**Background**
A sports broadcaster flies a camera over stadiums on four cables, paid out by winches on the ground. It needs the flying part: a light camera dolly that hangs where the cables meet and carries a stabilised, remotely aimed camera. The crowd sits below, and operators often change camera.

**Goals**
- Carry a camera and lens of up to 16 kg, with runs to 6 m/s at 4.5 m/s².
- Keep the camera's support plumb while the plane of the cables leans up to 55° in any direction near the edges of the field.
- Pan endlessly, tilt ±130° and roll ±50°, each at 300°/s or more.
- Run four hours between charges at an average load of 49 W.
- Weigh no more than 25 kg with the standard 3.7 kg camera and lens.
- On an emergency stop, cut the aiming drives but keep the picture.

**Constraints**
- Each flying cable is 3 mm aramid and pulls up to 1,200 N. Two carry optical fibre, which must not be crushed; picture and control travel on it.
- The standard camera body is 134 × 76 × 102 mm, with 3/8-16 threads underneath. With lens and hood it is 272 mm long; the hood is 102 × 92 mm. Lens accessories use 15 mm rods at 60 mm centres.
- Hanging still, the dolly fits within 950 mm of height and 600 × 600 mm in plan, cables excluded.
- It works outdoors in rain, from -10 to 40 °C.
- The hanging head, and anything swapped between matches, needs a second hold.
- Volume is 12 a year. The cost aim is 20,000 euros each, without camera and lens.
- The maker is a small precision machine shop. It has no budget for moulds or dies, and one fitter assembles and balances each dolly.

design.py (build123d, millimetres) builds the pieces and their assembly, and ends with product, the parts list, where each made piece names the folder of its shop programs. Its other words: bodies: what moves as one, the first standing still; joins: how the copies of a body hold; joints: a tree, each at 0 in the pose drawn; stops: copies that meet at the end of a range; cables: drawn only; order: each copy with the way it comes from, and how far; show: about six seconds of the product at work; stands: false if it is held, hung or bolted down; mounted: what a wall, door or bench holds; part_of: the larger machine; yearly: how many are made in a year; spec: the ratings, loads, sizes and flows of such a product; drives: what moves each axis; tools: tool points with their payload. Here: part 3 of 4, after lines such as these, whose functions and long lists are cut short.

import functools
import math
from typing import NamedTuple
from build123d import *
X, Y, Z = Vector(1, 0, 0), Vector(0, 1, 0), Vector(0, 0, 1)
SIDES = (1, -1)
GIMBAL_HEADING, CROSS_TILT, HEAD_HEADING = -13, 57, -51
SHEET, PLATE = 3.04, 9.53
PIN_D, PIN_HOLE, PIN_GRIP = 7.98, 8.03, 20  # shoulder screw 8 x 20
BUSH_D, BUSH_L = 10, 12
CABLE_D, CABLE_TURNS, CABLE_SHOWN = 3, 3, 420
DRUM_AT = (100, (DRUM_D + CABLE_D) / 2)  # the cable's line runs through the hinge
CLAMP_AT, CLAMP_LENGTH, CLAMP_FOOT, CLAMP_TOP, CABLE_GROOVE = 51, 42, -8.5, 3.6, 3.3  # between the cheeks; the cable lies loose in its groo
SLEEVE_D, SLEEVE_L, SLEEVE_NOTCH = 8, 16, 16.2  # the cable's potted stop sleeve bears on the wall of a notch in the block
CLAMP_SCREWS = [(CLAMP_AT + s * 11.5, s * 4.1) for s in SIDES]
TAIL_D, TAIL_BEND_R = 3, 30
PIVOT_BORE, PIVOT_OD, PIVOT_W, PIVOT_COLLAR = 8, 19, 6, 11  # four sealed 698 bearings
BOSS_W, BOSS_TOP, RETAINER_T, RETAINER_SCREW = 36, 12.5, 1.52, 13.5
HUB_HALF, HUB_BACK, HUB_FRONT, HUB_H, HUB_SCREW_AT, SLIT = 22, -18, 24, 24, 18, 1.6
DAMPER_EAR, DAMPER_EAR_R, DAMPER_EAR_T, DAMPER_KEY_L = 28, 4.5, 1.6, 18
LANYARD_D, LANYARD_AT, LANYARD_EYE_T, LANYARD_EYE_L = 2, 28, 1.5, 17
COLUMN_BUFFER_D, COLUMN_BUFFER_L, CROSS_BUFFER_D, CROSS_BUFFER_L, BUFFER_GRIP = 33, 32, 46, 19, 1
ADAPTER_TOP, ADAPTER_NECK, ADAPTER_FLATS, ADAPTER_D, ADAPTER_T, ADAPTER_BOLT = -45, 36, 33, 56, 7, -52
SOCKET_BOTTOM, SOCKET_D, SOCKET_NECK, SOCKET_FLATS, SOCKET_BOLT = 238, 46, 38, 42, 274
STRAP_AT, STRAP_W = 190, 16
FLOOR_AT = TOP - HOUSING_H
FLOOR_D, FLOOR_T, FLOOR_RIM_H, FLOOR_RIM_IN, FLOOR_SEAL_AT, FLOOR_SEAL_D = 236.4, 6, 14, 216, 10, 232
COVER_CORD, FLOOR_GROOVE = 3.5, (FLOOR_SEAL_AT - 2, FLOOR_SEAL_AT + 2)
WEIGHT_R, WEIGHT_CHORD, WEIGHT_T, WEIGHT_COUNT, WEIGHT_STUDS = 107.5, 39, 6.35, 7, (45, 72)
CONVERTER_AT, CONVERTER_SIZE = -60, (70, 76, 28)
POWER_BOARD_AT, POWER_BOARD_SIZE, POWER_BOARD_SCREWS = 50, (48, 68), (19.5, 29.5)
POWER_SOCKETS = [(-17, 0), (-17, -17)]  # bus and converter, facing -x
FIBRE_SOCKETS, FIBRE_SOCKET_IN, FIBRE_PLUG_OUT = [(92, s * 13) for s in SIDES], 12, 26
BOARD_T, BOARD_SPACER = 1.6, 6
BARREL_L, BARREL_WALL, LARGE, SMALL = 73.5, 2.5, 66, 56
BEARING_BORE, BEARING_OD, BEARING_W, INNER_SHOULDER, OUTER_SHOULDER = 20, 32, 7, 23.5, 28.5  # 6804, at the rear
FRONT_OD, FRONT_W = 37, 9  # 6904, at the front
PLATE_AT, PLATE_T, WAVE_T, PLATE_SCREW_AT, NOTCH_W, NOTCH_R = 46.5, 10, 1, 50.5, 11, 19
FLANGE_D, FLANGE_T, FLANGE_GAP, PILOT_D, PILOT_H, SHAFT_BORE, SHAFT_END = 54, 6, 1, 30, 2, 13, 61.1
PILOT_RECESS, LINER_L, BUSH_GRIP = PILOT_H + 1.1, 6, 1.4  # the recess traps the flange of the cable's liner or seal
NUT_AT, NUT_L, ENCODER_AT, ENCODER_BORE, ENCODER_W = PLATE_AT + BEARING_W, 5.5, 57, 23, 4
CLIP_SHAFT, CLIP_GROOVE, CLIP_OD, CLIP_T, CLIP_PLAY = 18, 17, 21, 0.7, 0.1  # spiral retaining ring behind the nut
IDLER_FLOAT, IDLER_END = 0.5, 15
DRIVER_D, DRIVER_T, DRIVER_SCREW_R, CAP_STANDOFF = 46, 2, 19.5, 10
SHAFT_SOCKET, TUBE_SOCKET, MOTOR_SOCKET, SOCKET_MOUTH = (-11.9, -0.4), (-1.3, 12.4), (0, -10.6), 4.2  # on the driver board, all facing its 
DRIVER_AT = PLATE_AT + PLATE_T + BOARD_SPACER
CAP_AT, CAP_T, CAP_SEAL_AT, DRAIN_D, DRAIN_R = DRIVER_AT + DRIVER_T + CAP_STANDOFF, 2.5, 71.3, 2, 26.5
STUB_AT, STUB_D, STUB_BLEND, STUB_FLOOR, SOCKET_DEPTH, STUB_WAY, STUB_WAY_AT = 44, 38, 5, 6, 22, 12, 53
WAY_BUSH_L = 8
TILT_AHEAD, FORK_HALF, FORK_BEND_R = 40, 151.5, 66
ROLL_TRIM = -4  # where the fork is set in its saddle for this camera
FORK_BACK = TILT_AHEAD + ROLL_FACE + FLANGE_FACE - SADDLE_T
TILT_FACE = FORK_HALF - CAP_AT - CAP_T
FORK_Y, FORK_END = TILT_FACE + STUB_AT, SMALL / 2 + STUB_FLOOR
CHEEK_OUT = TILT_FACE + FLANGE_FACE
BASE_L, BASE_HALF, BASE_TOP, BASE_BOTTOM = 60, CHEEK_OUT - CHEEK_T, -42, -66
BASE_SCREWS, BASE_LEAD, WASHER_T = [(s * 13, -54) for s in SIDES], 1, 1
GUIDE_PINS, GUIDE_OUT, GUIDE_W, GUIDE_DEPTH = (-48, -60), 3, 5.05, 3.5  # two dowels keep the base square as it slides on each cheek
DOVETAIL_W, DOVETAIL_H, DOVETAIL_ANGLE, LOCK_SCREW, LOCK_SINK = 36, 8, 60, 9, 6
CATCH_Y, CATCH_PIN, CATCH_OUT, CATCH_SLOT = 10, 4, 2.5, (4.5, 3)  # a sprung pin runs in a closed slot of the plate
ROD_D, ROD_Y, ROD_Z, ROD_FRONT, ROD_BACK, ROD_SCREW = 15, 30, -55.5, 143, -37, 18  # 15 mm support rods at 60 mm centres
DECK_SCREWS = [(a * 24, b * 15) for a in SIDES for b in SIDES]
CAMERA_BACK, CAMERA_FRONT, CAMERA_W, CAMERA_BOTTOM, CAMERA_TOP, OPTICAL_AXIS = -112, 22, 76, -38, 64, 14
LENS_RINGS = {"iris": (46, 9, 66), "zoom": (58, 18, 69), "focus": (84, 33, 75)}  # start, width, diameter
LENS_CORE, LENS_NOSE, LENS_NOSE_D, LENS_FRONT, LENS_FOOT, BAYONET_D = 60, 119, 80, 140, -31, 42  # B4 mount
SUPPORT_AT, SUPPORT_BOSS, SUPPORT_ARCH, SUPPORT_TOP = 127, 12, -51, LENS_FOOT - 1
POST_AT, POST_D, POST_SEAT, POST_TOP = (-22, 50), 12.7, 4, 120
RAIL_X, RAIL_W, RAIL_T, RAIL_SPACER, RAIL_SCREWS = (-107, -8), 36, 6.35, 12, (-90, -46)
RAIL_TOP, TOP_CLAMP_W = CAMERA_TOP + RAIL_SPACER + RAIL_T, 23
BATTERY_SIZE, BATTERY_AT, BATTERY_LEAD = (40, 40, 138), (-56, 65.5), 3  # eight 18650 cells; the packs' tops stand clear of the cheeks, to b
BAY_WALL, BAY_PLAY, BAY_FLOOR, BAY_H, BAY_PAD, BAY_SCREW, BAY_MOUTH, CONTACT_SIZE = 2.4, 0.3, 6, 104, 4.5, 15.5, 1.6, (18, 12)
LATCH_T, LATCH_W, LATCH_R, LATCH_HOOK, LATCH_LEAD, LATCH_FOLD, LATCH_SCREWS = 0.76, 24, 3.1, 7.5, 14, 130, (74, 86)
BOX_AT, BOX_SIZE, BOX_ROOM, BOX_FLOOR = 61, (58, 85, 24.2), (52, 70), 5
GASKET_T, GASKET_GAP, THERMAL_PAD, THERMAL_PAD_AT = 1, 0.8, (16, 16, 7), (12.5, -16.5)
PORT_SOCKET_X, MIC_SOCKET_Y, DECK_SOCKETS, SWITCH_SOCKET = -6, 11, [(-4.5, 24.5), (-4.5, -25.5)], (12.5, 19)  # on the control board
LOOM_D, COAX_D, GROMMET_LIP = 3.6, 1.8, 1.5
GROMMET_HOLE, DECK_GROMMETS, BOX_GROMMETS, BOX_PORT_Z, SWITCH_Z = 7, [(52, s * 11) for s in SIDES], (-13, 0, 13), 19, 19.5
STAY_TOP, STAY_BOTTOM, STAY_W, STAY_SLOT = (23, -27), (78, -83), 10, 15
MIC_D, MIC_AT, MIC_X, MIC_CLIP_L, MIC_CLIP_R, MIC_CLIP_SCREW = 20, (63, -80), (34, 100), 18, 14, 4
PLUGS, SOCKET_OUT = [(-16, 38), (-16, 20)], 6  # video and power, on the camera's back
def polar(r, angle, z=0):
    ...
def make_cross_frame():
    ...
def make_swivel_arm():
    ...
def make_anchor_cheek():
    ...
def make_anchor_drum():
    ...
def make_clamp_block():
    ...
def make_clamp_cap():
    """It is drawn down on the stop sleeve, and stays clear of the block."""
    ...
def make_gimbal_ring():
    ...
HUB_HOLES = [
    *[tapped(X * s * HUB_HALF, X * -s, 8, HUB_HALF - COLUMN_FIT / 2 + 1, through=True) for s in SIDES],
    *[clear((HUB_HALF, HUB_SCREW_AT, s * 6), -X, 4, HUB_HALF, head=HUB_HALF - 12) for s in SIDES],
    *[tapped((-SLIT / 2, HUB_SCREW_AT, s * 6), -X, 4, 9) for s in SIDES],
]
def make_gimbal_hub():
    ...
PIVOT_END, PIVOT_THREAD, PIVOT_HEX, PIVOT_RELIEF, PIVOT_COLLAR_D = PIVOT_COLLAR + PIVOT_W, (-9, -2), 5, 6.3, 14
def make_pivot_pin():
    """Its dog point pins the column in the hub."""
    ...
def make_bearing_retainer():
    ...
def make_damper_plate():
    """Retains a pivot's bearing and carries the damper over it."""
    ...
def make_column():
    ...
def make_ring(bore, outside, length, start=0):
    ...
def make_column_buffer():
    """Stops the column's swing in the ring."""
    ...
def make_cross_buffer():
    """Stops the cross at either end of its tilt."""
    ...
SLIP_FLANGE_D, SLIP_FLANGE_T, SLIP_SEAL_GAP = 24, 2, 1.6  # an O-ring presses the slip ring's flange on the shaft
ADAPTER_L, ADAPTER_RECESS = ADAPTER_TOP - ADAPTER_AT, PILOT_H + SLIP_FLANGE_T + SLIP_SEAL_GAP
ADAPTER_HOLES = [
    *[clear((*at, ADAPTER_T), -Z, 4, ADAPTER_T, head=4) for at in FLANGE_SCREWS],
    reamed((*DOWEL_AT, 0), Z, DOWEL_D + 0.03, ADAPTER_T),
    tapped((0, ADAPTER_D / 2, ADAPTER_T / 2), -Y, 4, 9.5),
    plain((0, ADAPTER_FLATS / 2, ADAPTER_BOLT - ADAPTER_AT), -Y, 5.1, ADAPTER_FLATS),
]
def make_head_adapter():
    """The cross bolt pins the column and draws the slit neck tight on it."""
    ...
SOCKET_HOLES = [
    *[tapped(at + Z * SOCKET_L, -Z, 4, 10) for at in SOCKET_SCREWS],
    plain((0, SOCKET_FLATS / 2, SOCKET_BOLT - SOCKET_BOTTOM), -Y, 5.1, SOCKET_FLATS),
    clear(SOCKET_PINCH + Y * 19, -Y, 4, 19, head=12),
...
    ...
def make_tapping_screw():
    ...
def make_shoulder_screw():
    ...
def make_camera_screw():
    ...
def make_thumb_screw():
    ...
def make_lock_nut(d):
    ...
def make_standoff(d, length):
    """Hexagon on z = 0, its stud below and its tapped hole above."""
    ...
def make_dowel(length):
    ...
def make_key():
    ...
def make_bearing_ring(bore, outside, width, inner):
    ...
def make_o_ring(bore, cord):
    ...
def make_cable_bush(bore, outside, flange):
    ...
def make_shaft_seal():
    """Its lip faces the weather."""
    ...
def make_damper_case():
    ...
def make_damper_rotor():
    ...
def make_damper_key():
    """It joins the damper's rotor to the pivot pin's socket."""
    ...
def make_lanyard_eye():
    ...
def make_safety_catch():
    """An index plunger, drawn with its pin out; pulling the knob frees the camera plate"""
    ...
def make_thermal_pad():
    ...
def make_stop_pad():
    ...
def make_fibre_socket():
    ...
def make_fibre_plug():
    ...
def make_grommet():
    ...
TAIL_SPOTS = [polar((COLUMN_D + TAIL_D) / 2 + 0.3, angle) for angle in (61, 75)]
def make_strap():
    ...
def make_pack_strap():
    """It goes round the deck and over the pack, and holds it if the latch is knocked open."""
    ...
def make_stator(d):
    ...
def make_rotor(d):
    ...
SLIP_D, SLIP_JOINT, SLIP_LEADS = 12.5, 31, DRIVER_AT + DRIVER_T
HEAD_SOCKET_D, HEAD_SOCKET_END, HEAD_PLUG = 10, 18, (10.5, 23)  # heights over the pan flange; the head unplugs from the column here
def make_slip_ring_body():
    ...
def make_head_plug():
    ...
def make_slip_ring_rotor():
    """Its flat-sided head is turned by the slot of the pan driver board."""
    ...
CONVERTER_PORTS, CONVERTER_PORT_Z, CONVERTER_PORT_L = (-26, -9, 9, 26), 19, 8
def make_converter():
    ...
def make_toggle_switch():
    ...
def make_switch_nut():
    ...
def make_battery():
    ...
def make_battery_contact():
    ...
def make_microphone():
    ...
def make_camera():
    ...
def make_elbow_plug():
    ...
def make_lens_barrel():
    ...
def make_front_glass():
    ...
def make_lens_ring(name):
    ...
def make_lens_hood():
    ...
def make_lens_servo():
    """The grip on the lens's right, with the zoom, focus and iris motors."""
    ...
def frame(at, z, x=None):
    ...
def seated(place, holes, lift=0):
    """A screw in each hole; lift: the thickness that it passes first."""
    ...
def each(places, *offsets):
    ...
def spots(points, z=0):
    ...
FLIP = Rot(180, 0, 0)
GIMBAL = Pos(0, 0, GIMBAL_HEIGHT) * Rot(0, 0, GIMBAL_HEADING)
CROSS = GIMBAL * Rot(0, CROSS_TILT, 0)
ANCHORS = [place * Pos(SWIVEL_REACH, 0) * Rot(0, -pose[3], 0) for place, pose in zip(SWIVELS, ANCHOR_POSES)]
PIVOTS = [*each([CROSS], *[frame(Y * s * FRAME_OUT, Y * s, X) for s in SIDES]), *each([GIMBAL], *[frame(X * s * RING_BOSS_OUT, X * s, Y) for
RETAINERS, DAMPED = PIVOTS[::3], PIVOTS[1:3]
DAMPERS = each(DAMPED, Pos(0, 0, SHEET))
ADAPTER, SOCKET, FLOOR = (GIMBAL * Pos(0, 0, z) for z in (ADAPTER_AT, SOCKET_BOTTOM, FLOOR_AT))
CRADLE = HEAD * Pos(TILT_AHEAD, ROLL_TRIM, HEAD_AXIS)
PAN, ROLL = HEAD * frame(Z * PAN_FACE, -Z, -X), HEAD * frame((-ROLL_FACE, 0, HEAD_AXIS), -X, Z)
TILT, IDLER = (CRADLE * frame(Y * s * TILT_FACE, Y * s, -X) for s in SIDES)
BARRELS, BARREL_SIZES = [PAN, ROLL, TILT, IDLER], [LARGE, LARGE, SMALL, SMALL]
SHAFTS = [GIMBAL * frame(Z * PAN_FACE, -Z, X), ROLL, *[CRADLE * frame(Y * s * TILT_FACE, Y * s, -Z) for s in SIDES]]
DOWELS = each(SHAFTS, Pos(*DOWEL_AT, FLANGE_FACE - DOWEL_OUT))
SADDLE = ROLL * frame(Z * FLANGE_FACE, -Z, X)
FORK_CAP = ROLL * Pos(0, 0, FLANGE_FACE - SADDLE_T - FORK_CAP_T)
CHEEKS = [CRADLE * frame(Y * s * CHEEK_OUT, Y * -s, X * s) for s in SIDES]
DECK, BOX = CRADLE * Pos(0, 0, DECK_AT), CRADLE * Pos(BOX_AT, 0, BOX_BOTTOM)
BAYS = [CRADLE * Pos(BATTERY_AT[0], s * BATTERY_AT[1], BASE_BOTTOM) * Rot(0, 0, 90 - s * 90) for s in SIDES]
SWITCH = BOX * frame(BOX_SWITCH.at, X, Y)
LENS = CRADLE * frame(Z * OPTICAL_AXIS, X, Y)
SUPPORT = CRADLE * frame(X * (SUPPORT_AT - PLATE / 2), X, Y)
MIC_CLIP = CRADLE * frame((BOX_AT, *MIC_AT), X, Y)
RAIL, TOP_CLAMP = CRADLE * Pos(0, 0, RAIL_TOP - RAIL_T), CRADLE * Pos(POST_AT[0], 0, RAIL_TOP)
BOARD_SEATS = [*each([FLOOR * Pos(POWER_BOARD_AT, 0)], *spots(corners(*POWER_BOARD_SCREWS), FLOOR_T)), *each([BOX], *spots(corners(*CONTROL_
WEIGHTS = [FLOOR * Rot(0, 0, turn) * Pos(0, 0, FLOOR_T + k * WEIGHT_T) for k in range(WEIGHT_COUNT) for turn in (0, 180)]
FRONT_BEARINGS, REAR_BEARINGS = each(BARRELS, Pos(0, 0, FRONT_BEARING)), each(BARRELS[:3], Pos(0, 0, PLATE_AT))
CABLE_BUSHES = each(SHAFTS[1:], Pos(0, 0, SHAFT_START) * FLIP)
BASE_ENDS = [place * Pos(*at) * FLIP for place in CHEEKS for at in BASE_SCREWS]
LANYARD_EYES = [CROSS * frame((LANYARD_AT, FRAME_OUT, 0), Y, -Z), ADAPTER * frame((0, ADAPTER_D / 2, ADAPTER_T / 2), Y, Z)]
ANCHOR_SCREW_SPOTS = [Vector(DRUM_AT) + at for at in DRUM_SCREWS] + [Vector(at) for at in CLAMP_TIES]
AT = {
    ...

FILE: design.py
    "Clamp screw": each(ANCHORS, *spots(CLAMP_SCREWS, SLEEVE_D / 2 + SHEET)),
    "Anchor screw": each(ANCHORS, *[frame((at.X, s * PIN_GRIP / 2, at.Y), Y * s) for s in SIDES for at in ANCHOR_SCREW_SPOTS]),
    "Gimbal ring": [GIMBAL], "Gimbal hub": [GIMBAL], "Hub screw": seated(GIMBAL, HUB_HOLES[2:4]),
    "Pivot pin": each(PIVOTS, Pos(0, 0, -PIVOT_END)), "Pivot inner ring": each(PIVOTS, Pos(0, 0, -PIVOT_W)), "Pivot outer ring": each(PIVOTS, Pos(0, 0, -PIVOT_W)),
    "Bearing retainer": RETAINERS, "Retainer screw": each(RETAINERS, *[Pos(s * RETAINER_SCREW, 0, RETAINER_T) for s in SIDES]),
    "Damper plate": DAMPED, "Damper plate screw": each(DAMPERS, *[Pos(s * RETAINER_SCREW, 0) for s in SIDES]), "Damper case": DAMPERS, "Damper rotor": DAMPERS,
    "Damper screw": each(DAMPERS, *[Pos(s * DAMPER_EAR, 0, DAMPER_EAR_T) for s in SIDES]), "Damper key": each(DAMPED, Pos(0, 0, -PIVOT_HEX)),
    "Lanyard eye": LANYARD_EYES, "Lanyard screw": each(LANYARD_EYES, Pos(0, 0, LANYARD_EYE_T)),
    "Column": [GIMBAL], "Column buffer": [GIMBAL * Pos(0, 0, -HUB_H / 2 - COLUMN_BUFFER_L)], "Strap": [GIMBAL * Pos(0, 0, STRAP_AT - STRAP_W / 2)],
    "Head adapter": [ADAPTER], "Cross buffer": [ADAPTER * Pos(0, 0, ADAPTER_T)], "Adapter screw": seated(ADAPTER, ADAPTER_HOLES[:4]),
    "Adapter bolt": seated(ADAPTER, ADAPTER_HOLES[-1:]), "Column socket": [SOCKET], "Pinch screw": seated(SOCKET, SOCKET_HOLES[-2:-1]),
    "Socket bolt": [GIMBAL * frame((0, BRACE_OUT, SOCKET_BOLT), Y)],
    "Bolt nut": each([GIMBAL], frame((0, -ADAPTER_FLATS / 2, ADAPTER_BOLT), -Y), frame((0, -BRACE_OUT, SOCKET_BOLT), -Y)),
    "Brace": [SOCKET * frame(X * -s * PLATE / 2, X * s, Y * s) for s in SIDES],
    "Housing floor": [FLOOR], "Floor screw": seated(FLOOR, FLOOR_SOCKET_HOLES), "Brace screw": seated(FLOOR, FLOOR_BRACE_HOLES),
    "Trim weight": WEIGHTS[:-2], "Top weight": WEIGHTS[-2:], "Weight stud": seated(FLOOR, FLOOR_STUD_HOLES),
    "Fibre converter": [FLOOR * Pos(CONVERTER_AT, 0, FLOOR_T)], "Converter screw": seated(FLOOR, FLOOR_CONVERTER_HOLES),
    "Power board": [FLOOR * Pos(POWER_BOARD_AT, 0, FLOOR_T + BOARD_SPACER)], "Fibre socket": seated(FLOOR, FLOOR_FIBRE_HOLES), "Fibre plug": seated(FLOOR, FLOOR_FIBRE_HOLES),
    "Cover seal": [FLOOR * Pos(0, 0, FLOOR_SEAL_AT)], "Top cover": [FLOOR], "Rim screw": seated(FLOOR, COVER_HOLES),
    "Board spacer": [*each(BARRELS[:3], *spots(DRIVER_SCREWS, PLATE_TOP)), *BOARD_SEATS], "Board screw": each(BOARD_SEATS, Pos(0, 0, BOARD_SPACER + BOARD_T)),
    "Pan housing": [PAN], "Arm tube": [PAN], "Roll housing": [ROLL], "Fork tube": [CRADLE], "Tilt housing": [TILT, IDLER],
    "Shoulder screw": seated(PAN, PAN_HOUSING_HOLES[2:4]),
    "Tube screw": [at for place, d in zip(BARRELS[1:], BARREL_SIZES[1:]) for at in seated(place, tube_screw_holes(stub_mouth(d), X))],
    "Front inner ring": FRONT_BEARINGS, "Front outer ring": FRONT_BEARINGS, "Head inner ring": REAR_BEARINGS, "Head outer ring": REAR_BEARINGS, "Shaft seal": BARRELS,
    "Axis shaft": SHAFTS[:3], "Idler shaft": SHAFTS[3:], "Key": SHAFTS[:3], "Rotor hub": SHAFTS[:3], "Shaft nut": SHAFTS[:3], "Retaining ring": each(SHAFTS[:3], Pos(0, 0, CLIP_AT[1] - CLIP_T)),
    "Flange dowel": [DOWELS[0], DOWELS[3]], "Stop dowel": DOWELS[1:3], "Stop pad": each([ROLL], *spots(stop_pads(LARGE))) + each([TILT], *spots(stop_pads(SMALL))),
    "Way bush": [
        PAN * frame(SHOULDER_INLET + SHOULDER_DOWN * (WAY_BUSH_L + 4.5), -SHOULDER_DOWN),
        *[place * frame(stub_way(d).at, -X) for place, d in zip(BARRELS[1:], BARREL_SIZES[1:])],
    ],
    "Cable liner": CABLE_BUSHES[:1], "Loom seal": CABLE_BUSHES[1:2], "Coax seal": CABLE_BUSHES[2:], "Head plug": [ADAPTER], "Slip ring seal": [ADAPTER * Pos(0, 0, ADAPTER_RECESS - SLIP_SEAL_GAP / 2)],
    "Encoder ring": each(SHAFTS[:3], Pos(0, 0, ENCODER_AT)),
    "Large stator": BARRELS[:2], "Large rotor": SHAFTS[:2], "Small stator": [TILT], "Small rotor": [SHAFTS[2]],
    "Wave washer": each(BARRELS[:3], Pos(0, 0, NUT_AT)), "Large bearing plate": BARRELS[:2], "Small bearing plate": BARRELS[2:],
    "Plate screw": [at for place, d in zip(BARRELS, BARREL_SIZES) for at in seated(place, plate_screw_holes(d))],
    "Driver board": each(BARRELS[:3], Pos(0, 0, DRIVER_AT)), "Cap standoff": each(BARRELS[:3], *spots(DRIVER_SCREWS, DRIVER_AT + DRIVER_T)),
    "Idler standoff": each([IDLER], *spots(DRIVER_SCREWS, PLATE_TOP)), "Large end cap": BARRELS[:2], "Small end cap": BARRELS[2:],
    "Large cap seal": each(BARRELS[:2], Pos(0, 0, CAP_SEAL_AT)), "Small cap seal": each(BARRELS[2:], Pos(0, 0, CAP_SEAL_AT)),
    "Cap screw": [at for place in BARRELS for at in seated(place, CAP_HOLES)], "Slip ring body": [SHAFTS[0]], "Slip ring rotor": [PAN],
    "Fork saddle": [SADDLE], "Fork cap": [FORK_CAP], "Fork dowel": [FORK_CAP], "Fork screw": seated(FORK_CAP, FORK_CAP_HOLES[:4]),
    "Cradle cheek": CHEEKS, "Cheek screw": [at for place in CHEEKS for at in seated(place, CHEEK_FLANGE_HOLES)],
    "Cradle base": [CRADLE], "Base washer": BASE_ENDS, "Base screw": each(BASE_ENDS, Pos(0, 0, WASHER_T)), "Guide dowel": each(seated(CRADLE, BASE_GUIDE_HOLES, GUIDE_OUT), FLIP),
    "Safety catch": [CRADLE * Pos(0, CATCH_Y, BASE_BOTTOM)], "Pack strap": BAYS,
    "Rod": [CRADLE * frame((ROD_BACK, s * ROD_Y, ROD_Z), X) for s in SIDES], "Rod screw": seated(CRADLE, BASE_ROD_SCREWS),
    "Post": [CRADLE * Pos(*POST_AT, BASE_TOP - POST_SEAT)], "Post screw": seated(CRADLE, BASE_HOLES[-1:]),
    "Deck": [DECK], "Deck screw": each([DECK], *[at * FLIP for at in spots(DECK_SCREWS)]), "Controller box": [BOX], "Box screw": seated(DECK, DECK_BOX_HOLES),
    "Control board": [BOX * Pos(0, 0, BOX_FLOOR + BOARD_SPACER)], "Main switch": [SWITCH], "Switch nut": [SWITCH],
    "Box gasket": [BOX * Pos(0, 0, BOX_SIZE[2])], "Thermal pad": [BOX * Pos(*THERMAL_PAD_AT, BOX_FLOOR)],
    "Grommet": [*each([DECK], *spots(DECK_GROMMETS)), *each(BAYS, Pos(0, 0, -SHEET)), *seated(BOX, BOX_PORTS, -SHEET)],
    "Microphone clip": [MIC_CLIP], "Clip screw": seated(MIC_CLIP, MIC_CLIP_HOLES[:2]),
    "Microphone": [CRADLE * frame((MIC_X[0], *MIC_AT), X)], "Microphone screw": seated(MIC_CLIP, MIC_CLIP_HOLES[-1:]),
    "Stay": [CRADLE * frame(Y * -CHEEK_OUT, -Y, X)], "Stay spacer": seated(BOX, BOX_HOLES[-1:]),

    "Stay screw": [CRADLE * frame((x, -CHEEK_OUT - SHEET, z), -Y) for x, z in (STAY_TOP, STAY_BOTTOM)],
    "Battery bay": BAYS, "Bay screw": [at for place in BAYS for at in seated(place, BAY_FLOOR_HOLES)], "Battery contact": BAYS, "Battery latch": BAYS,
    "Latch screw": [at for place in BAYS for at in seated(place, BAY_LATCH_HOLES, LATCH_T)], "Battery": each(BAYS, Pos(0, 0, BAY_FLOOR)),
    "Camera plate": [CRADLE], "Camera": [CRADLE], "Camera screw": seated(CRADLE, CAMERA_PLATE_HOLES[2:]),
    "Lock screw": [CRADLE * Pos(s * LOCK_SCREW, 0, BASE_BOTTOM + LOCK_SINK) * FLIP for s in SIDES],
    "Camera plug": [CRADLE * frame((CAMERA_BACK, *at), -X, -Y) for at in PLUGS],
    "Lens barrel": [LENS], "Front glass": [LENS], "Lens hood": [LENS], "Lens servo": [LENS], "Iris ring": [LENS], "Zoom ring": [LENS], "Focus ring": [LENS],
    "Lens support": [SUPPORT], "Lens shim": [CRADLE * Pos(SUPPORT_AT, 0, SUPPORT_TOP)], "Lens screw": seated(SUPPORT, SUPPORT_HOLES[-1:]),
    "Set screw": [*seated(SUPPORT, SUPPORT_SET_HOLES, 5 - SUPPORT_BOSS + ROD_D / 2), *seated(TOP_CLAMP, TOP_CLAMP_HOLES[-1:], 5 - (TOP_CLAMP_W - POST_D) / 2)],
    "Top rail": [RAIL], "Rail spacer": [CRADLE * Pos(x, 0, CAMERA_TOP) for x in RAIL_SCREWS], "Rail screw": seated(RAIL, RAIL_CAMERA_HOLES),
    "Top clamp": [TOP_CLAMP], "Thumb screw": [TOP_CLAMP * Pos(0, 0, PLATE)],
}


def placed(name, piece):
    return [place * piece for place in AT[name]]


if __name__ == "__main__":
    assembly = Compound(children=[
        *placed("Cross frame", make_cross_frame()),  # Cross frame
        *placed("Swivel arm", make_swivel_arm()),  # Swivel arm
        *placed("Hinge pin", make_shoulder_screw()),  # Hinge pin
        *placed("Hinge nut", make_lock_nut(6)),  # Hinge nut
        *placed("Hinge bush", make_ring(PIN_HOLE, BUSH_D + 0.04, BUSH_L)),  # Hinge bush
        *placed("Anchor cheek", make_anchor_cheek()),  # Anchor cheek
        *placed("Anchor drum", make_anchor_drum()),  # Anchor drum
        *placed("Clamp block", make_clamp_block()),  # Clamp block
        *placed("Stop sleeve", make_ring(CABLE_D, SLEEVE_D, SLEEVE_L)),  # Stop sleeve
        *placed("Clamp cap", make_clamp_cap()),  # Clamp cap
        *placed("Clamp screw", make_cap_screw(3, 12)),  # Clamp screw
        *placed("Anchor screw", make_button_screw(3, 8)),  # Anchor screw
        *placed("Gimbal ring", make_gimbal_ring()),  # Gimbal ring
        *placed("Gimbal hub", make_gimbal_hub()),  # Gimbal hub
        *placed("Hub screw", make_cap_screw(4, 20)),  # Hub screw
        *placed("Pivot pin", make_pivot_pin()),  # Pivot pin
        *placed("Pivot inner ring", make_bearing_ring(PIVOT_BORE, PIVOT_OD, PIVOT_W, True)),  # Pivot inner ring
        *placed("Pivot outer ring", make_bearing_ring(PIVOT_BORE, PIVOT_OD, PIVOT_W, False)),  # Pivot outer ring
        *placed("Bearing retainer", make_bearing_retainer()),  # Bearing retainer
        *placed("Retainer screw", make_button_screw(3, 8)),  # Retainer screw
        *placed("Damper plate", make_damper_plate()),  # Damper plate
        *placed("Damper plate screw", make_sunk_screw(3, 8)),  # Damper plate screw
        *placed("Damper case", make_damper_case()),  # Damper case
        *placed("Damper rotor", make_damper_rotor()),  # Damper rotor
        *placed("Damper screw", make_button_screw(4, 6)),  # Damper screw
        *placed("Damper key", make_damper_key()),  # Damper key
        *placed("Lanyard eye", make_lanyard_eye()),  # Lanyard eye
        *placed("Lanyard screw", make_cap_screw(4, 10)),  # Lanyard screw
        *placed("Column", make_column()),  # Column
        *placed("Column buffer", make_column_buffer()),  # Column buffer
        *placed("Strap", make_strap()),  # Strap
        *placed("Head adapter", make_head_adapter()),  # Head adapter
        *placed("Cross buffer", make_cross_buffer()),  # Cross buffer
        *placed("Adapter screw", make_cap_screw(4, 8)),  # Adapter screw
        *placed("Adapter bolt", make_cap_screw(5, 40)),  # Adapter bolt
        *placed("Column socket", make_column_socket()),  # Column socket
        *placed("Pinch screw", make_cap_screw(4, 20)),  # Pinch screw
        *placed("Socket bolt", make_cap_screw(5, 65)),  # Socket bolt
        *placed("Bolt nut", make_lock_nut(5)),  # Bolt nut
        *placed("Brace", make_brace()),  # Brace
        *placed("Housing floor", make_housing_floor()),  # Housing floor
        *placed("Floor screw", make_cap_screw(4, 14)),  # Floor screw
        *placed("Brace screw", make_sunk_screw(4, 12)),  # Brace screw
        *placed("Trim weight", make_trim_weight()),  # Trim weight
        *placed("Top weight", make_top_weight()),  # Top weight
        *placed("Weight stud", make_sunk_screw(6, 50)),  # Weight stud
        *placed("Fibre converter", make_converter()),  # Fibre converter
        *placed("Converter screw", make_sunk_screw(3, 10)),  # Converter screw
        *placed("Power board", make_power_board()),  # Power board
        *placed("Fibre socket", make_fibre_socket()),  # Fibre socket
        *placed("Fibre plug", make_fibre_plug()),  # Fibre plug
        *placed("Cover seal", make_o_ring(FLOOR_SEAL_D, COVER_CORD)),  # Cover seal
        *placed("Top cover", make_top_cover()),  # Top cover
        *placed("Rim screw", make_button_screw(3, 6)),  # Rim screw
        *placed("Board spacer", make_standoff(2.5, BOARD_SPACER)),  # Board spacer
        *placed("Board screw", make_cap_screw(2.5, 5)),  # Board screw
        *placed("Pan housing", make_pan_housing()),  # Pan housing
        *placed("Arm tube", make_arm_tube()),  # Arm tube
        *placed("Roll housing", make_roll_housing()),  # Roll housing
        *placed("Fork tube", make_fork_tube()),  # Fork tube
        *placed("Tilt housing", make_tilt_housing()),  # Tilt housing
        *placed("Shoulder screw", make_sunk_screw(3, 8)),  # Shoulder screw
        *placed("Tube screw", make_sunk_screw(3, 6)),  # Tube screw
        *placed("Front inner ring", make_bearing_ring(BEARING_BORE, FRONT_OD, FRONT_W, True)),  # Front inner ring
        *placed("Front outer ring", make_bearing_ring(BEARING_BORE, FRONT_OD, FRONT_W, False)),  # Front outer ring
        *placed("Shaft seal", make_shaft_seal()),  # Shaft seal
        *placed("Head inner ring", make_bearing_ring(BEARING_BORE, BEARING_OD, BEARING_W, True)),  # Head inner ring
        *placed("Head outer ring", make_bearing_ring(BEARING_BORE, BEARING_OD, BEARING_W, False)),  # Head outer ring
        *placed("Axis shaft", make_axis_shaft()),  # Axis shaft
        *placed("Idler shaft", make_idler_shaft()),  # Idler shaft
        *placed("Key", make_key()),  # Key
        *placed("Rotor hub", make_rotor_hub()),  # Rotor hub
        *placed("Shaft nut", make_shaft_nut()),  # Shaft nut
        *placed("Retaining ring", make_ring(CLIP_GROOVE, CLIP_OD, CLIP_T)),  # Retaining ring
        *placed("Flange dowel", make_dowel(10)),  # Flange dowel
        *placed("Stop dowel", make_dowel(14)),  # Stop dowel
        *placed("Stop pad", make_stop_pad()),  # Stop pad
        *placed("Encoder ring", make_ring(ENCODER_BORE, BEARING_OD, ENCODER_W)),  # Encoder ring
        *placed("Large stator", make_stator(LARGE)),  # Large stator
        *placed("Large rotor", make_rotor(LARGE)),  # Large rotor
        *placed("Small stator", make_stator(SMALL)),  # Small stator
        *placed("Small rotor", make_rotor(SMALL)),  # Small rotor
        *placed("Wave washer", make_ring(28, BEARING_OD - 0.4, WAVE_T)),  # Wave washer
        *placed("Large bearing plate", make_large_bearing_plate()),  # Large bearing plate
        *placed("Small bearing plate", make_small_bearing_plate()),  # Small bearing plate
        *placed("Plate screw", make_sunk_screw(2.5, 8)),  # Plate screw
        *placed("Driver board", make_driver_board()),  # Driver board
        *placed("Cap standoff", make_standoff(2.5, CAP_STANDOFF)),  # Cap standoff
        *placed("Idler standoff", make_standoff(2.5, CAP_AT - PLATE_TOP)),  # Idler standoff
        *placed("Large end cap", make_large_end_cap()),  # Large end cap
        *placed("Small end cap", make_small_end_cap()),  # Small end cap
        *placed("Large cap seal", make_o_ring(LARGE - 7, 1.2)),  # Large cap seal
        *placed("Small cap seal", make_o_ring(SMALL - 7, 1.2)),  # Small cap seal
        *placed("Cap screw", make_sunk_screw(2.5, 6)),  # Cap screw
        *placed("Slip ring body", make_slip_ring_body()),  # Slip ring body
        *placed("Slip ring rotor", make_slip_ring_rotor()),  # Slip ring rotor
        *placed("Slip ring seal", make_o_ring(20, 2)),  # Slip ring seal
        *placed("Head plug", make_head_plug()),  # Head plug
        *placed("Cable liner", make_cable_bush(10, SHAFT_BORE - 0.1, 1)),  # Cable liner
        *placed("Loom seal", make_cable_bush(LOOM_D, SHAFT_BORE + BUSH_GRIP, 1.3)),  # Loom seal
        *placed("Coax seal", make_cable_bush(COAX_D, SHAFT_BORE + BUSH_GRIP, 1.3)),  # Coax seal
        *placed("Way bush", make_ring(10, STUB_WAY - 0.1, WAY_BUSH_L)),  # Way bush
        *placed("Fork saddle", make_fork_saddle()),  # Fork saddle
        *placed("Fork cap", make_fork_cap()),  # Fork cap
        *placed("Fork dowel", make_dowel(10)),  # Fork dowel
        *placed("Fork screw", make_cap_screw(4, 35)),  # Fork screw
        *placed("Cradle cheek", make_cradle_cheek()),  # Cradle cheek
        *placed("Cheek screw", make_cap_screw(4, 10)),  # Cheek screw
        *placed("Cradle base", make_cradle_base()),  # Cradle base
        *placed("Base screw", make_cap_screw(5, 20)),  # Base screw
        *placed("Base washer", make_ring(5.3, 10, WASHER_T)),  # Base washer
        *placed("Guide dowel", make_dowel(10)),  # Guide dowel
        *placed("Safety catch", make_safety_catch()),  # Safety catch
        *placed("Rod", make_ring(ROD_D - 5, ROD_D, ROD_FRONT - ROD_BACK)),  # Rod
        *placed("Rod screw", make_set_screw(5, 6)),  # Rod screw
        *placed("Post", make_post()),  # Post
        *placed("Post screw", make_cap_screw(5, 25)),  # Post screw
        *placed("Deck", make_deck()),  # Deck
        *placed("Deck screw", make_button_screw(4, 10)),  # Deck screw
        *placed("Controller box", make_controller_box()),  # Controller box
        *placed("Box screw", make_sunk_screw(3, 8)),  # Box screw
        *placed("Control board", make_control_board()),  # Control board
        *placed("Thermal pad", make_thermal_pad()),  # Thermal pad
        *placed("Box gasket", make_box_gasket()),  # Box gasket
        *placed("Main switch", make_toggle_switch()),  # Main switch
        *placed("Switch nut", make_switch_nut()),  # Switch nut
        *placed("Grommet", make_grommet()),  # Grommet
        *placed("Microphone clip", make_microphone_clip()),  # Microphone clip
        *placed("Clip screw", make_cap_screw(3, 12)),  # Clip screw
        *placed("Microphone", make_microphone()),  # Microphone
        *placed("Microphone screw", make_set_screw(3, 4)),  # Microphone screw
        *placed("Stay", make_stay()),  # Stay
        *placed("Stay spacer", make_standoff(4, CHEEK_OUT - BOX_SIZE[1] / 2)),  # Stay spacer
        *placed("Stay screw", make_button_screw(4, 8)),  # Stay screw
        *placed("Battery bay", make_battery_bay()),  # Battery bay
        *placed("Bay screw", make_button_screw(3, 6)),  # Bay screw
        *placed("Battery contact", make_battery_contact()),  # Battery contact
        *placed("Battery latch", make_battery_latch()),  # Battery latch
        *placed("Latch screw", make_tapping_screw()),  # Latch screw
        *placed("Battery", make_battery()),  # Battery
        *placed("Pack strap", make_pack_strap()),  # Pack strap
        *placed("Camera plate", make_camera_plate()),  # Camera plate
        *placed("Camera", make_camera()),  # Camera
        *placed("Camera screw", make_camera_screw()),  # Camera screw
        *placed("Lock screw", make_cap_screw(5, 20)),  # Lock screw
        *placed("Camera plug", make_elbow_plug()),  # Camera plug
        *placed("Lens barrel", make_lens_barrel()),  # Lens barrel
        *placed("Front glass", make_front_glass()),  # Front glass
        *placed("Lens hood", make_lens_hood()),  # Lens hood
        *placed("Lens servo", make_lens_servo()),  # Lens servo
        *placed("Iris ring", make_lens_ring("iris")),  # Iris ring
        *placed("Zoom ring", make_lens_ring("zoom")),  # Zoom ring
        *placed("Focus ring", make_lens_ring("focus")),  # Focus ring
        *placed("Lens support", make_lens_support()),  # Lens support
        *placed("Lens shim", make_ring(5.3, 12, LENS_FOOT - SUPPORT_TOP)),  # Lens shim
        *placed("Lens screw", make_cap_screw(5, 25)),  # Lens screw
        *placed("Set screw", make_set_screw(4, 5)),  # Set screw
        *placed("Top rail", make_top_rail()),  # Top rail
        *placed("Rail spacer", make_ring(5.3, 12, RAIL_SPACER)),  # Rail spacer
        *placed("Rail screw", make_sunk_screw(5, 25)),  # Rail screw
        *placed("Top clamp", make_top_clamp()),  # Top clamp
        *placed("Thumb screw", make_thumb_screw()),  # Thumb screw
    ])


# ---- The product: names, order of assembly and cables
def copies(name, *numbers):
    """The names of these copies, or of all."""
    return [f"{name}-{k}" for k in numbers or range(1, len(AT[name]) + 1)]


def every(*names):
    return [copy for name in names for copy in copies(name)]


def share(k, of, *names):
    """The k-th of so many equal shares of each piece's copies."""
    return [copy for name in names for n in [len(AT[name]) // of] for copy in copies(name)[k * n:(k + 1) * n]]


def point(place, *at):
    return list((place * Pos(*at)).position)


def way(place, along=Z):
    return list((place * Pos(along)).position - place.position)


def place_of(copy):
    name, number = copy.rsplit("-", 1)
    return AT[name][int(number) - 1]


def put(names, along=Z, travel=30, together=False):
    """Steps that bring these copies in from along, in each one's own frame."""
    steps = {}
    for copy in names:
        start = [round(c, 6) for c in way(place_of(names[0] if together else copy), along)]
        steps.setdefault(tuple(start), {"put": [], "from": start, "travel": travel})["put"].append(copy)
    return list(steps.values())


def first(copy):
    return [{"put": [copy]}]


def group(name, steps, start, travel):
    return [{"group": name, "steps": steps}, {"put": [f"@{name}"], "from": start, "travel": travel}]


def bearing(kind, number, travel):
    return put(copies(f"{kind} inner ring", number) + copies(f"{kind} outer ring", number), travel=travel)


def pivot_steps(k):
    """Each axis has a plain retainer on one pivot and a damper on the other."""
    steps, axis = [*put(share(k, 4, "Pivot pin")), *bearing("Pivot", k + 1, 20)], k // 2
    if PIVOTS[k] in RETAINERS:
        return [*steps, *put(share(axis, 2, "Bearing retainer"), travel=10), *put(share(axis, 2, "Retainer screw"), travel=10)]
    return [
        *steps, *put(share(axis, 2, "Damper plate"), (Z, Y)[axis]), *put(share(axis, 2, "Damper plate screw"), travel=10),
        *put(share(axis, 2, "Damper case", "Damper rotor"), (Z, Y)[axis], 45), *put(share(axis, 2, "Damper screw"), travel=10), *put(share(axis, 2, "Damper key"), travel=20),
    ]


def anchor_steps(k):
    cheeks, screws = share(k, 4, "Anchor cheek"), share(k, 4, "Anchor screw")
    steps = [
        *first(cheeks[0]), *put(share(k, 4, "Anchor drum")), *put(share(k, 4, "Clamp block"), -Y), *put(screws[:6], travel=10),
        *put(cheeks[1:]), *put(screws[6:], travel=10), {"put": share(k, 4, "Stop sleeve"), "from": way(ANCHORS[k]), "travel": 15},
        *put(share(k, 4, "Clamp cap"), travel=15), *put(share(k, 4, "Clamp screw"), travel=15),
    ]
    return [
        *put(copies("Hinge bush", k + 1), travel=15), *put(share(k, 4, "Swivel arm"), X), *put(copies("Hinge pin", k + 1), travel=33),
        *put(copies("Hinge nut", k + 1), travel=13), *put(copies("Hinge bush", k + 5), travel=15),
        *group(f"anchor {k + 1}", steps, way(ANCHORS[k], X), 30), *put(copies("Hinge pin", k + 5), travel=33), *put(copies("Hinge nut", k + 5), travel=13),
    ]


SIZE_NAMES = [("Large", 1), ("Large", 2), ("Small", 1), ("Small", 2)]
DOWEL_NAMES = ["Flange dowel-1", *copies("Stop dowel"), "Flange dowel-2"]
SHAFT_NAMES, SEAL_NAMES = every("Axis shaft", "Idler shaft"), every("Loom seal", "Coax seal")
PAD_NAMES = [[], copies("Stop pad", 1, 2), copies("Stop pad", 3, 4), []]


def sized(k, *names):
    size, number = SIZE_NAMES[k]
    return [f"{size} {name}-{number}" for name in names]


def barrel_steps(k):
    """Seal, stop pads and shaft go in from the output face, a tilt shaft with its cheek already screwed on; the rest goes in from the cap's end."""
    shaft = first(SHAFT_NAMES[k]) + put([DOWEL_NAMES[k]], -Z, 15)
    if k > 1:
        cheek = f"Cradle cheek-{k - 1}"
        shaft += group(f"cheek {k - 1}", first(cheek) + put([SEAL_NAMES[k - 2]], -Z, 10), way(place_of(cheek)), 15) + put(share(k - 2, 2, "Cheek screw"), travel=15)
    steps = [
        {"put": share(k, 4, "Way bush"), "path": [way(AT["Way bush"][k], Z * 16), way(BARRELS[k], Z * 40)]},
        *bearing("Front", k + 1, BARREL_L), *put(share(k, 4, "Shaft seal"), -Z, 10), *put(PAD_NAMES[k], -Z, 10),
        *group(f"shaft {k + 1}", shaft, way(BARRELS[k], -Z), (SHAFT_END if k < 3 else IDLER_END) + 2),
    ]
    plate = [*put(sized(k, "bearing plate")), *put(share(k, 4, "Plate screw"), travel=10)]
    if k == 3:
        return [*steps, *plate, *put(copies("Idler standoff"))]
    rotor = first(f"Rotor hub-{k + 1}") + put(share(k, 3, "Key")) + put(sized(k, "rotor"))
    return [
        *steps, *put(sized(k, "stator"), travel=62), *group(f"rotor {k + 1}", rotor, way(BARRELS[k]), 63), *bearing("Head", k + 1, 30), *put(share(k, 3, "Wave washer")), *plate,
        *put(share(k, 3, "Shaft nut")), {"put": share(k, 3, "Retaining ring"), "in_place": "wound"}, *put(share(k, 3, "Encoder ring")),
        *put(copies("Board spacer")[3 * k:3 * k + 3]), *put(share(k, 3, "Driver board")), *put(share(k, 3, "Cap standoff")),
    ]


def cap_steps(k):
    """A barrel is shut once its looms are plugged in."""
    cap = first(*sized(k, "end cap")) + put(sized(k, "cap seal"), -Z, 10)
    return [*group(f"cap {k + 1}", cap, way(BARRELS[k]), 15), *put(share(k, 4, "Cap screw"), travel=10)]


LENS_PARTS = every("Lens barrel", "Front glass", "Lens hood", "Lens servo", "Iris ring", "Zoom ring", "Focus ring")
FORK_STEPS = [*first("Fork tube-1"), *put(copies("Tilt housing"), -X), *put(copies("Tube screw")[2:], travel=10), *barrel_steps(2), *barrel_steps(3)]
DECK_STEPS = [
    *first("Controller box-1"), *put(copies("Board spacer")[13:]), *put(copies("Thermal pad")), *put(copies("Control board")), *put(copies("Board screw")[4:]),
    *put(copies("Microphone clip"), X), *put(copies("Clip screw"), travel=45), *put(copies("Microphone"), travel=40), *put(copies("Microphone screw"), travel=10),
    *put(copies("Grommet")[4:], travel=10), *put(copies("Main switch"), -Z, 18), *put(copies("Switch nut"), travel=16),
    *put(copies("Stay spacer")), *put(copies("Box gasket")), *put(copies("Deck")), *put(copies("Box screw"), travel=10), *put(copies("Grommet")[:4], travel=10),
    *put(copies("Battery bay")), *put(copies("Bay screw"), travel=BAY_H + 5), *put(copies("Battery contact"), travel=BAY_H + 5),
    *put(copies("Battery latch"), Y), *put(copies("Latch screw"), travel=10),
]
CAMERA_STEPS = [
    *first("Camera-1"), *put(copies("Camera plate"), -Z), *put(copies("Camera screw")), *put(copies("Camera plug"), travel=10),
    *put(copies("Rail spacer")), *put(copies("Top rail")), *put(copies("Rail screw")),
]
BASE_STEPS = [
    *first("Cradle base-1"), *put(copies("Guide dowel"), -Z, 10), *put(copies("Rod"), travel=70), *put(copies("Rod screw"), travel=10), *put(copies("Post")), *put(copies("Post screw")),
]
CRADLE_STEPS = [
    *group("base", BASE_STEPS, way(CRADLE, -Z), 200), *put(copies("Base washer"), travel=10), *put(copies("Base screw"), travel=22),
    *group("deck", DECK_STEPS, way(CRADLE, -Z), 200), *put(copies("Deck screw"), travel=12),
    *put(copies("Stay"), travel=10), *put(copies("Stay screw"), travel=10), *[step for k in range(4) for step in cap_steps(k)],
    *group("camera", CAMERA_STEPS, way(CRADLE, X), 260), *put(copies("Safety catch"), -Z, 25), *put(copies("Lock screw")),
    *put(copies("Lens support")), *put(copies("Set screw", 1, 2), travel=10), *put(copies("Lens shim"), travel=10), *put(LENS_PARTS, travel=130), *put(copies("Lens screw")),
    *put(copies("Top clamp"), travel=45), *put(copies("Thumb screw")), *put(copies("Set screw", 3), travel=10), *put(copies("Battery"), travel=BAY_H),
    {"put": copies("Pack strap"), "in_place": "wound"},
]
HEAD_STEPS = [
    *first("Pan housing-1"), *put(copies("Arm tube"), ARM_WAY), *put(copies("Roll housing"), -X),
    *put(copies("Shoulder screw") + copies("Tube screw")[:2], travel=10), *barrel_steps(0), *barrel_steps(1),
    *put(every("Slip ring body", "Slip ring rotor"), -Z, 80, together=True), *put(copies("Slip ring seal"), travel=20),
    *put(copies("Head adapter")), *put(copies("Adapter screw"), travel=45), *put(copies("Cross buffer"), travel=40), *put(copies("Head plug")),
    *group("saddle", first("Fork saddle-1") + put(copies("Cable liner"), -Z, 10), way(SADDLE), 15), *group("fork", FORK_STEPS, way(CRADLE, X), 40),
    *group("fork cap", first("Fork cap-1") + put(copies("Fork dowel"), travel=12), way(CRADLE, X), 30), *put(copies("Fork screw"), travel=40), *CRADLE_STEPS,
]
TOP_STEPS = [
    *first("Column socket-1"), *put(copies("Housing floor")), *put(copies("Floor screw")), *put(copies("Brace"), X), *put(copies("Brace screw")),
    *put(copies("Fibre converter"), travel=45), *put(copies("Converter screw")), *put(copies("Fibre socket")),
    *put(copies("Board spacer")[9:13]), *put(copies("Power board"), travel=45), *put(copies("Board screw")[:4]),
    *[step for k in range(WEIGHT_COUNT - 1) for step in put(share(k, WEIGHT_COUNT - 1, "Trim weight"))], *put(copies("Top weight")), *put(copies("Weight stud"), travel=55),
]
GIMBAL_STEPS = [
    *first("Column-1"), *put(copies("Gimbal hub"), -Z, 90), *put(copies("Hub screw")), *put(copies("Column buffer"), -Z, 70), *put(copies("Gimbal ring"), -Z, 100),
    *pivot_steps(2), *pivot_steps(3),
]
# The tubes' locking screws are drilled and tapped through the sockets once the bond has cured, not beforehand
ORDER = [
    *first("Cross frame-1"), {"group": "gimbal", "steps": GIMBAL_STEPS},
    {"put": ["@gimbal"], "turn": {"at": point(GIMBAL, 0, 0, 0), "axis": way(GIMBAL, Y), "angle": CROSS_TILT}, "from": way(CROSS), "travel": 100},
    *pivot_steps(0), *pivot_steps(1), *[step for k in range(4) for step in anchor_steps(k)],
    *group("top", TOP_STEPS, way(GIMBAL), 90), *put(copies("Socket bolt"), travel=70), *put(copies("Bolt nut", 2), travel=10), *put(copies("Pinch screw")),
    *group("head", HEAD_STEPS, way(GIMBAL, -Z), 45), *put(copies("Adapter bolt"), travel=45), *put(copies("Bolt nut", 1), travel=10),
    *put(copies("Lanyard eye"), travel=10), *put(copies("Lanyard screw"), travel=12),
    *put(copies("Cover seal"), travel=50), *put(copies("Top cover"), travel=60), *put(copies("Rim screw"), travel=10),
    *put(copies("Fibre plug"), travel=12), {"put": copies("Strap"), "in_place": "wound"},
]


def turning(k):
    """What turns with the k-th driven shaft."""
    return share(k, 3, "Axis shaft", "Key", "Rotor hub", "Shaft nut", "Retaining ring", "Head inner ring", "Encoder ring") + sized(k, "rotor") + share(k, 4, "Front inner ring") + [DOWEL_NAMES[k]]


def housed(k):
    """What stays with the k-th barrel."""
    drive = sized(k, "stator") + share(k, 3, "Head outer ring", "Wave washer", "Driver board", "Cap standoff") + copies("Board spacer")[3 * k:3 * k + 3] if k < 3 else copies("Idler standoff")
    return share(k, 4, "Way bush", "Front outer ring", "Shaft seal", "Plate screw", "Cap screw") + sized(k, "bearing plate", "end cap", "cap seal") + PAD_NAMES[k] + drive


PIVOT_OUTER = "Pivot outer ring", "Bearing retainer", "Retainer screw", "Damper plate", "Damper plate screw", "Damper case", "Damper screw"
PIVOT_INNER = "Pivot pin", "Pivot inner ring", "Damper rotor", "Damper key"
BODIES = {
    "cross": every("Cross frame") + share(0, 2, "Hinge bush", "Lanyard eye", "Lanyard screw", *PIVOT_OUTER),
    "ring": every("Gimbal ring") + share(0, 2, *PIVOT_INNER) + share(1, 2, *PIVOT_OUTER),
    "column": [
        *every("Column", "Gimbal hub", "Hub screw", "Column buffer", "Strap", "Head adapter", "Cross buffer", "Adapter screw", "Adapter bolt", "Bolt nut", "Slip ring body", "Slip ring seal"),
        *every("Column socket", "Pinch screw", "Socket bolt", "Brace", "Housing floor", "Floor screw", "Brace screw", "Trim weight", "Top weight", "Weight stud"),
        *every("Fibre converter", "Converter screw", "Power board", "Fibre socket", "Fibre plug", "Head plug", "Cover seal", "Top cover", "Rim screw"),
        *share(1, 2, "Lanyard eye", "Lanyard screw", *PIVOT_INNER), *copies("Board spacer")[9:13], *copies("Board screw")[:4], *turning(0),
    ],
    "arm": every("Pan housing", "Arm tube", "Roll housing", "Shoulder screw", "Slip ring rotor") + copies("Tube screw")[:2] + housed(0) + housed(1),
    "fork": every("Fork tube", "Tilt housing", "Fork saddle", "Fork cap", "Fork dowel", "Fork screw", "Cable liner") + copies("Tube screw")[2:] + turning(1) + housed(2) + housed(3),
    **{f"{name} ring": copies(f"{name.capitalize()} ring") for name in LENS_RINGS},
    **{f"swivel {k + 1}": copies("Swivel arm", k + 1) + copies("Hinge pin", k + 1) + copies("Hinge nut", k + 1) + copies("Hinge bush", k + 5) for k in range(4)},
    **{
        f"anchor {k + 1}": share(k, 4, "Anchor cheek", "Anchor drum", "Clamp block", "Stop sleeve", "Clamp cap", "Clamp screw", "Anchor screw") + copies("Hinge pin", k + 5) + copies("Hinge nut", k + 5)
        for k in range(4)
    },
}
BODIES["cradle"] = [copy for copy in every(*AT) if not any(copy in body for body in BODIES.values())]
# Screws take threadlocker, and the heads in caps and barrel walls are bedded in sealant; neither is listed
JOINS = [
    *[[f"Pivot inner ring-{k}", f"Pivot pin-{k}", "press"] for k in (1, 2, 3, 4)],
    *[[bush, eye, "press"] for bush, eye in zip(copies("Hinge bush"), ["Cross frame-1"] * 4 + copies("Swivel arm"))],
    *[[f"Pivot outer ring-{k}", seat, "press"] for k, seat in enumerate(["Cross frame-1"] * 2 + ["Gimbal ring-1"] * 2, 1)],
    ["Gimbal hub-1", "Column-1", "clamp"], ["Column socket-1", "Column-1", "clamp"], ["Head adapter-1", "Column-1", "clamp"], ["Strap-1", "Column-1", "tie"],
    *[[f"Damper key-{k}", f"Pivot pin-{k + 1}", "glue"] for k in (1, 2)], *[[f"Pack strap-{k}", f"Battery bay-{k}", "tie"] for k in (1, 2)],
    ["Column buffer-1", "Column-1", "press"], ["Cross buffer-1", "Head adapter-1", "press"],  # the rubber is stretched on
    *[[housing, tube, "glue"] for housing, tube in zip(every("Pan housing", "Roll housing", "Tilt housing"), every("Arm tube") * 2 + every("Fork tube") * 2)],
    *[[outer, housing, "glue"] for outer, housing in zip(copies("Front outer ring"), every("Pan housing", "Roll housing", "Tilt housing"))],
    *[[seal, housing, "press"] for seal, housing in zip(copies("Shaft seal"), every("Pan housing", "Roll housing", "Tilt housing"))],
    *[[bush, housing, "glue"] for bush, housing in zip(copies("Way bush"), every("Pan housing", "Roll housing", "Tilt housing"))],
    *[[stator, housing, "glue"] for stator, housing in zip(every("Large stator", "Small stator"), every("Pan housing", "Roll housing", "Tilt housing"))],
    *[[rotor, f"Rotor hub-{k}", "glue"] for k, rotor in enumerate(every("Large rotor", "Small rotor"), 1)],
    *[[f"Encoder ring-{k}", f"Shaft nut-{k}", "glue"] for k in (1, 2, 3)], *[[dowel, shaft, "press"] for dowel, shaft in zip(DOWEL_NAMES, SHAFT_NAMES)],
    *[[f"Key-{k}", f"Rotor hub-{k}", "glue"] for k in (1, 2, 3)], *[[dowel, "Cradle base-1", "press"] for dowel in copies("Guide dowel")],
    *[[f"Shaft nut-{k}", f"Axis shaft-{k}", "glue"] for k in (1, 2, 3)],  # threadlocker
    ["Fork dowel-1", "Fork cap-1", "press"], *[[pad, housing, "glue"] for pad, housing in zip(copies("Stop pad"), ["Roll housing-1"] * 2 + ["Tilt housing-1"] * 2)],
    *[[f"Battery contact-{k}", f"Battery bay-{k}", "glue"] for k in (1, 2)], *[[f"Battery latch-{k}", f"Battery-{k}", "snap"] for k in (1, 2)],
    ["Thermal pad-1", "Controller box-1", "glue"],  # it is self-adhesive
    # The push-pull plugs latch
    *[[plug, "Camera-1", "press"] for plug in copies("Camera plug")], *[[f"Fibre plug-{k}", f"Fibre socket-{k}", "press"] for k in (1, 2)], ["Head plug-1", "Slip ring body-1", "press"],
]


def on(body, place, *corners_):
    """Corners of a cable's way, in the frame place; a fourth number is that corner's bend radius."""
    return [(body, Vector(point(place, *c[:3])), c[3] if len(c) > 3 else None) for c in corners_]


def cable(d, finish, route, bend=None):
    """Rounds the corners of a route, and gives the points and directions along it."""
    through = [[route[0][0], list(route[0][1]), list((route[1][1] - route[0][1]).normalized())]]
    for (_, before, _), (body, here, radius), (_, after, _) in zip(route, route[1:], route[2:]):
        come, go = (here - before).normalized(), (after - here).normalized()
        half, radius = math.radians(come.get_angle(go)) / 2, radius or bend or 3.2 * d
        lead = max(radius * math.tan(half), 1.5)
        middle = [(here + (go - come).normalized() * radius * (1 / math.cos(half) - 1), (come + go).normalized())] if half > 0.45 else []
        through += [[body, list(at), list(along)] for at, along in [(here - come * lead, come), *middle, (here + go * lead, go)] if (at - Vector(through[-1][1])).length > 0.8]
    through.append([route[-1][0], list(route[-1][1]), list((route[-1][1] - route[-2][1]).normalized())])
    return {"d": d, "finish": finish, "through": through}


def flying_cable(k):
    """It meets the drum at a tangent, takes its turns there and ends in its stop sleeve."""
    pitch, place, body = CABLE_D + 0.2, ANCHORS[k], f"anchor {k + 1}"
    side, steps = -pitch * CABLE_TURNS / 2, 6 * CABLE_TURNS
    points = [((DRUM_AT[0] + CABLE_SHOWN, side, 0), -X)]
    for i in range(steps + 1):
        spoke = polar(1, -90 - 360 * CABLE_TURNS * i / steps)
        points.append(((DRUM_AT[0] + DRUM_AT[1] * spoke.X, side * (1 - 2 * i / steps), DRUM_AT[1] * (1 + spoke.Y)), Vector(spoke.Y, 0, -spoke.X)))
    points += [((CLAMP_AT + s * (CLAMP_LENGTH / 2), 0, 0), -X) for s in SIDES]
    return {"d": CABLE_D, "finish": "#d9d9d2 plastic", "through": [[body, point(place, *at), way(place, along)] for at, along in points]}


def fibre_tail(n, k, loop):
    """From the block of anchor k, in a loop that is long enough for both gimbal ranges to the column, and up to its plug under the housing."""
    x, y, _ = TAIL_SPOTS[n]
    return cable(TAIL_D, "#e0913f plastic", [
        *on(f"anchor {k + 1}", ANCHORS[k], (CLAMP_AT - CLAMP_LENGTH / 2, 0, 0), (2, 0, 0), (-6, 0, -70)),
        *on("column", GIMBAL, *loop, (x, y, 125), (x, y, SOCKET_BOTTOM - 20), (*FIBRE_SOCKETS[n], FLOOR_AT - FIBRE_PLUG_OUT - 14), (*FIBRE_SOCKETS[n], FLOOR_AT - FIBRE_PLUG_OUT)),
    ], TAIL_BEND_R)


def patch_lead(n):
    port = to_converter(2 - n)
    return cable(2, "#e0913f plastic", on("column", FLOOR, (*FIBRE_SOCKETS[n], FIBRE_SOCKET_IN), (*FIBRE_SOCKETS[n], 42), (20, port[1], 42), (5, *port[1:]), port), 20)


LEAD_D, PLUG_HEIGHT = 3.2, 1.8
DRIVER_PLUG_Z, SHAFT_TURN = DRIVER_AT + DRIVER_T + PLUG_HEIGHT, DRIVER_AT + 8
SHAFT_PLUG = (SHAFT_SOCKET[0] + SOCKET_MOUTH, SHAFT_SOCKET[1], DRIVER_PLUG_Z)
TUBE_PLUG, MOTOR_PLUG = ((x, y - math.copysign(SOCKET_MOUTH, y), DRIVER_PLUG_Z) for x, y in (TUBE_SOCKET, MOTOR_SOCKET))
TO_SHAFT_PLUG = [(3, 0, DRIVER_PLUG_Z + 1, 7), SHAFT_PLUG]
TO_TUBE_PLUG = [(21.5, 2.5, STUB_WAY_AT + 3), (16, 3, DRIVER_PLUG_Z + 1, 6), (TUBE_SOCKET[0], 2.5, DRIVER_PLUG_Z, 3.6), TUBE_PLUG]

def along_fork(s, side):
    """From a tilt barrel's cable hole, through the fork and the roll shaft."""
    return [
        *on("fork", CRADLE, (-SMALL / 2 - 14, s * (TILT_FACE + 53), side), (-75, s * FORK_Y, side), (-FORK_BACK, s * FORK_Y, side, FORK_BEND_R - 6), (-FORK_BACK, -ROLL_TRIM, side)),
        *on("fork", ROLL, (side, 0, 10)),
    ]


def along_arm(side):
    """From the roll barrel's cable hole, up the arm, to the mouth of the shoulder's cable way."""
    ends = [SHOULDER_INLET + SHOULDER_DOWN * reach + Y * side for reach in (98, 6)]
    return [*on("arm", ROLL, (LARGE / 2 + 10, side, 53), (LARGE / 2 + 40, side, STUB_AT)), *on("arm", PAN, (ARM_CORNER.X, side, ARM_CORNER.Z, 120), *map(tuple, ends))]


def up_column(x):
    """From the head's plug, past both cross bolts."""
    return [*on("column", ADAPTER, (0.8 * x, 0, HEAD_PLUG[1]), (x, 0, HEAD_PLUG[1] + 7)), *on("column", SOCKET, (x, 0, 50))]


def to_camera(plug, z):
    """In the channel between the camera's right side and the battery bay, to a plug on its back."""
    back, side = CAMERA_BACK - 9, -(CAMERA_W / 2 + BATTERY_AT[1] - BAY_SIZE[1] / 2) / 2
    return on("cradle", CRADLE, (-24, side, z), (-84, side, z), (back, side - 4, plug[1]), (back, plug[0] - 15, plug[1]))


BOX_PLUG_Z, POWER_PLUG_Z = (floor + BOARD_SPACER + BOARD_T + PLUG_HEIGHT for floor in (BOX_FLOOR, FLOOR_T))
POWER_PLUGS = [(POWER_BOARD_AT + x - SOCKET_MOUTH, y, POWER_PLUG_Z) for x, y in POWER_SOCKETS]


def from_box(plug, y):
    """From a socket of the control board, out through the box's rear wall."""
    return on("cradle", BOX, (PORT_SOCKET_X - SOCKET_MOUTH, plug, BOX_PLUG_Z), (-22, y, BOX_PORT_Z), (-42, y, BOX_PORT_Z))


def through_deck(k):
    (x, y), (_, grommet) = DECK_SOCKETS[k], DECK_GROMMETS[k]
    return on("cradle", BOX, (x - SOCKET_MOUTH, y, BOX_PLUG_Z), (x - 11, y, BOX_PLUG_Z + 1, 5), (DECK_GROMMETS[k][0] - BOX_AT, grommet, BOX_PORT_Z - 1, 5))


def to_converter(k):
    return CONVERTER_AT + CONVERTER_SIZE[0] / 2 + CONVERTER_PORT_L, CONVERTER_PORTS[k], FLOOR_T + CONVERTER_PORT_Z


# Supply and signals
#   VBAT 28.8 V, 33.6 V when charged, 6.3 A fuse: the two packs in series, by the battery leads and the main switch, to the control board.
#   BUS 28.8 V, 1 A steady, with CAN: the control board's stop switch, tilt driver, roll driver, pan driver, by the head's three looms.
#     A winding takes 6 A at peak; the controller keeps what the three bridges draw from the bus under 5 A.
#     Power cores and motor leads are AWG 20 in ETFE. A chopper on the control board burns braking energy from 34.5 V up.
#   LINK 28.8 V, 0.6 A, 2 A fuse: from ahead of the stop switch, by a fifth core (AWG 24) of those looms, across the driver boards.
#     The slip ring's lead takes LINK, ground and CAN from the pan driver, and the column's loom takes them on to the power board.
#   12 V, 3 A: the control board's converter, by the camera lead; the camera feeds the lens servo by the lens lead.
#   12 V, 1 A: the power board's converter, to the fibre converter. The control and driver boards make their own 3.3 V.
#   Each torque motor: its driver board's three-phase bridge, by its motor lead. Each encoder ring is read by a chip under that board.
#   The inertial sensor is on the control board, and the microphone goes to it. Video runs on the coax and the slip ring to the fibre converter.
#   No lead fits a socket of another pin-out on its board. 2 mm pitch: main switch 2 ways, motor 3, power board 4, bus 5, both packs 6.
#     1.5 mm pitch: microphone 3 ways, fibre converter 4, camera 6.
#   Each loom has a keyed plug at its socket, fitted after threading; these plugs are not drawn
#   The head has no brakes and no fan. The stop buttons are on the winches and the console; their stop message, or the loss of the link, opens the stop switch.
# It cuts the drives alone, and the console releases the stop.
CABLES = [
    *[flying_cable(k) for k in range(4)],
    fibre_tail(0, 3, [(-35, 130, -55), (-25, 115, -5), (10, 70, 50)]), fibre_tail(1, 1, [(-65, 105, -10), (-10, 105, 10), (15, 60, 55)]),
    patch_lead(0), patch_lead(1),
    # The lanyard catches the head if the column, its bolt or a pivot lets go
    cable(LANYARD_D, "stainless steel", [
        *on("cross", LANYARD_EYES[0], *[(LANYARD_EYE_L + reach, 0, LANYARD_D + 0.3) for reach in (0, 22)]), *on("column", GIMBAL, (-45, 72, -62), (-50, 40, -55), (-25, 32, -38)),
        *on("column", LANYARD_EYES[1], *[(LANYARD_EYE_L + reach, 0, LANYARD_D + 0.3) for reach in (25, 0)]),
    ], 12),
    cable(LOOM_D, "black rubber", [
        *through_deck(0), *on("cradle", CRADLE, (*DECK_GROMMETS[0], -36), (36, 48, -26), (0, 48, 0)), *on("cradle", TILT, (0, 0, 10)), *on("fork", TILT, *TO_SHAFT_PLUG),
    ]),
    cable(LOOM_D, "black rubber", [*on("fork", TILT, *TO_TUBE_PLUG[::-1]), *along_fork(1, 2), *on("arm", ROLL, *TO_SHAFT_PLUG)]),
    cable(LOOM_D, "black rubber", [*on("arm", ROLL, *TO_TUBE_PLUG[::-1]), *along_arm(2), *on("arm", PAN, *TO_TUBE_PLUG)]),
    cable(LOOM_D, "black rubber", on("arm", PAN, (0, 0, SLIP_LEADS), (-2, 0, DRIVER_PLUG_Z + 0.5, 5), SHAFT_PLUG)),
    cable(LOOM_D, "black rubber", [*up_column(5.5), *on("column", FLOOR, (5.5, 0, POWER_PLUG_Z + 3), POWER_PLUGS[0])]),
    cable(LOOM_D, "black rubber", on("column", FLOOR, POWER_PLUGS[1], (18, *POWER_PLUGS[1][1:]), (-5, *to_converter(0)[1:]), to_converter(0))),
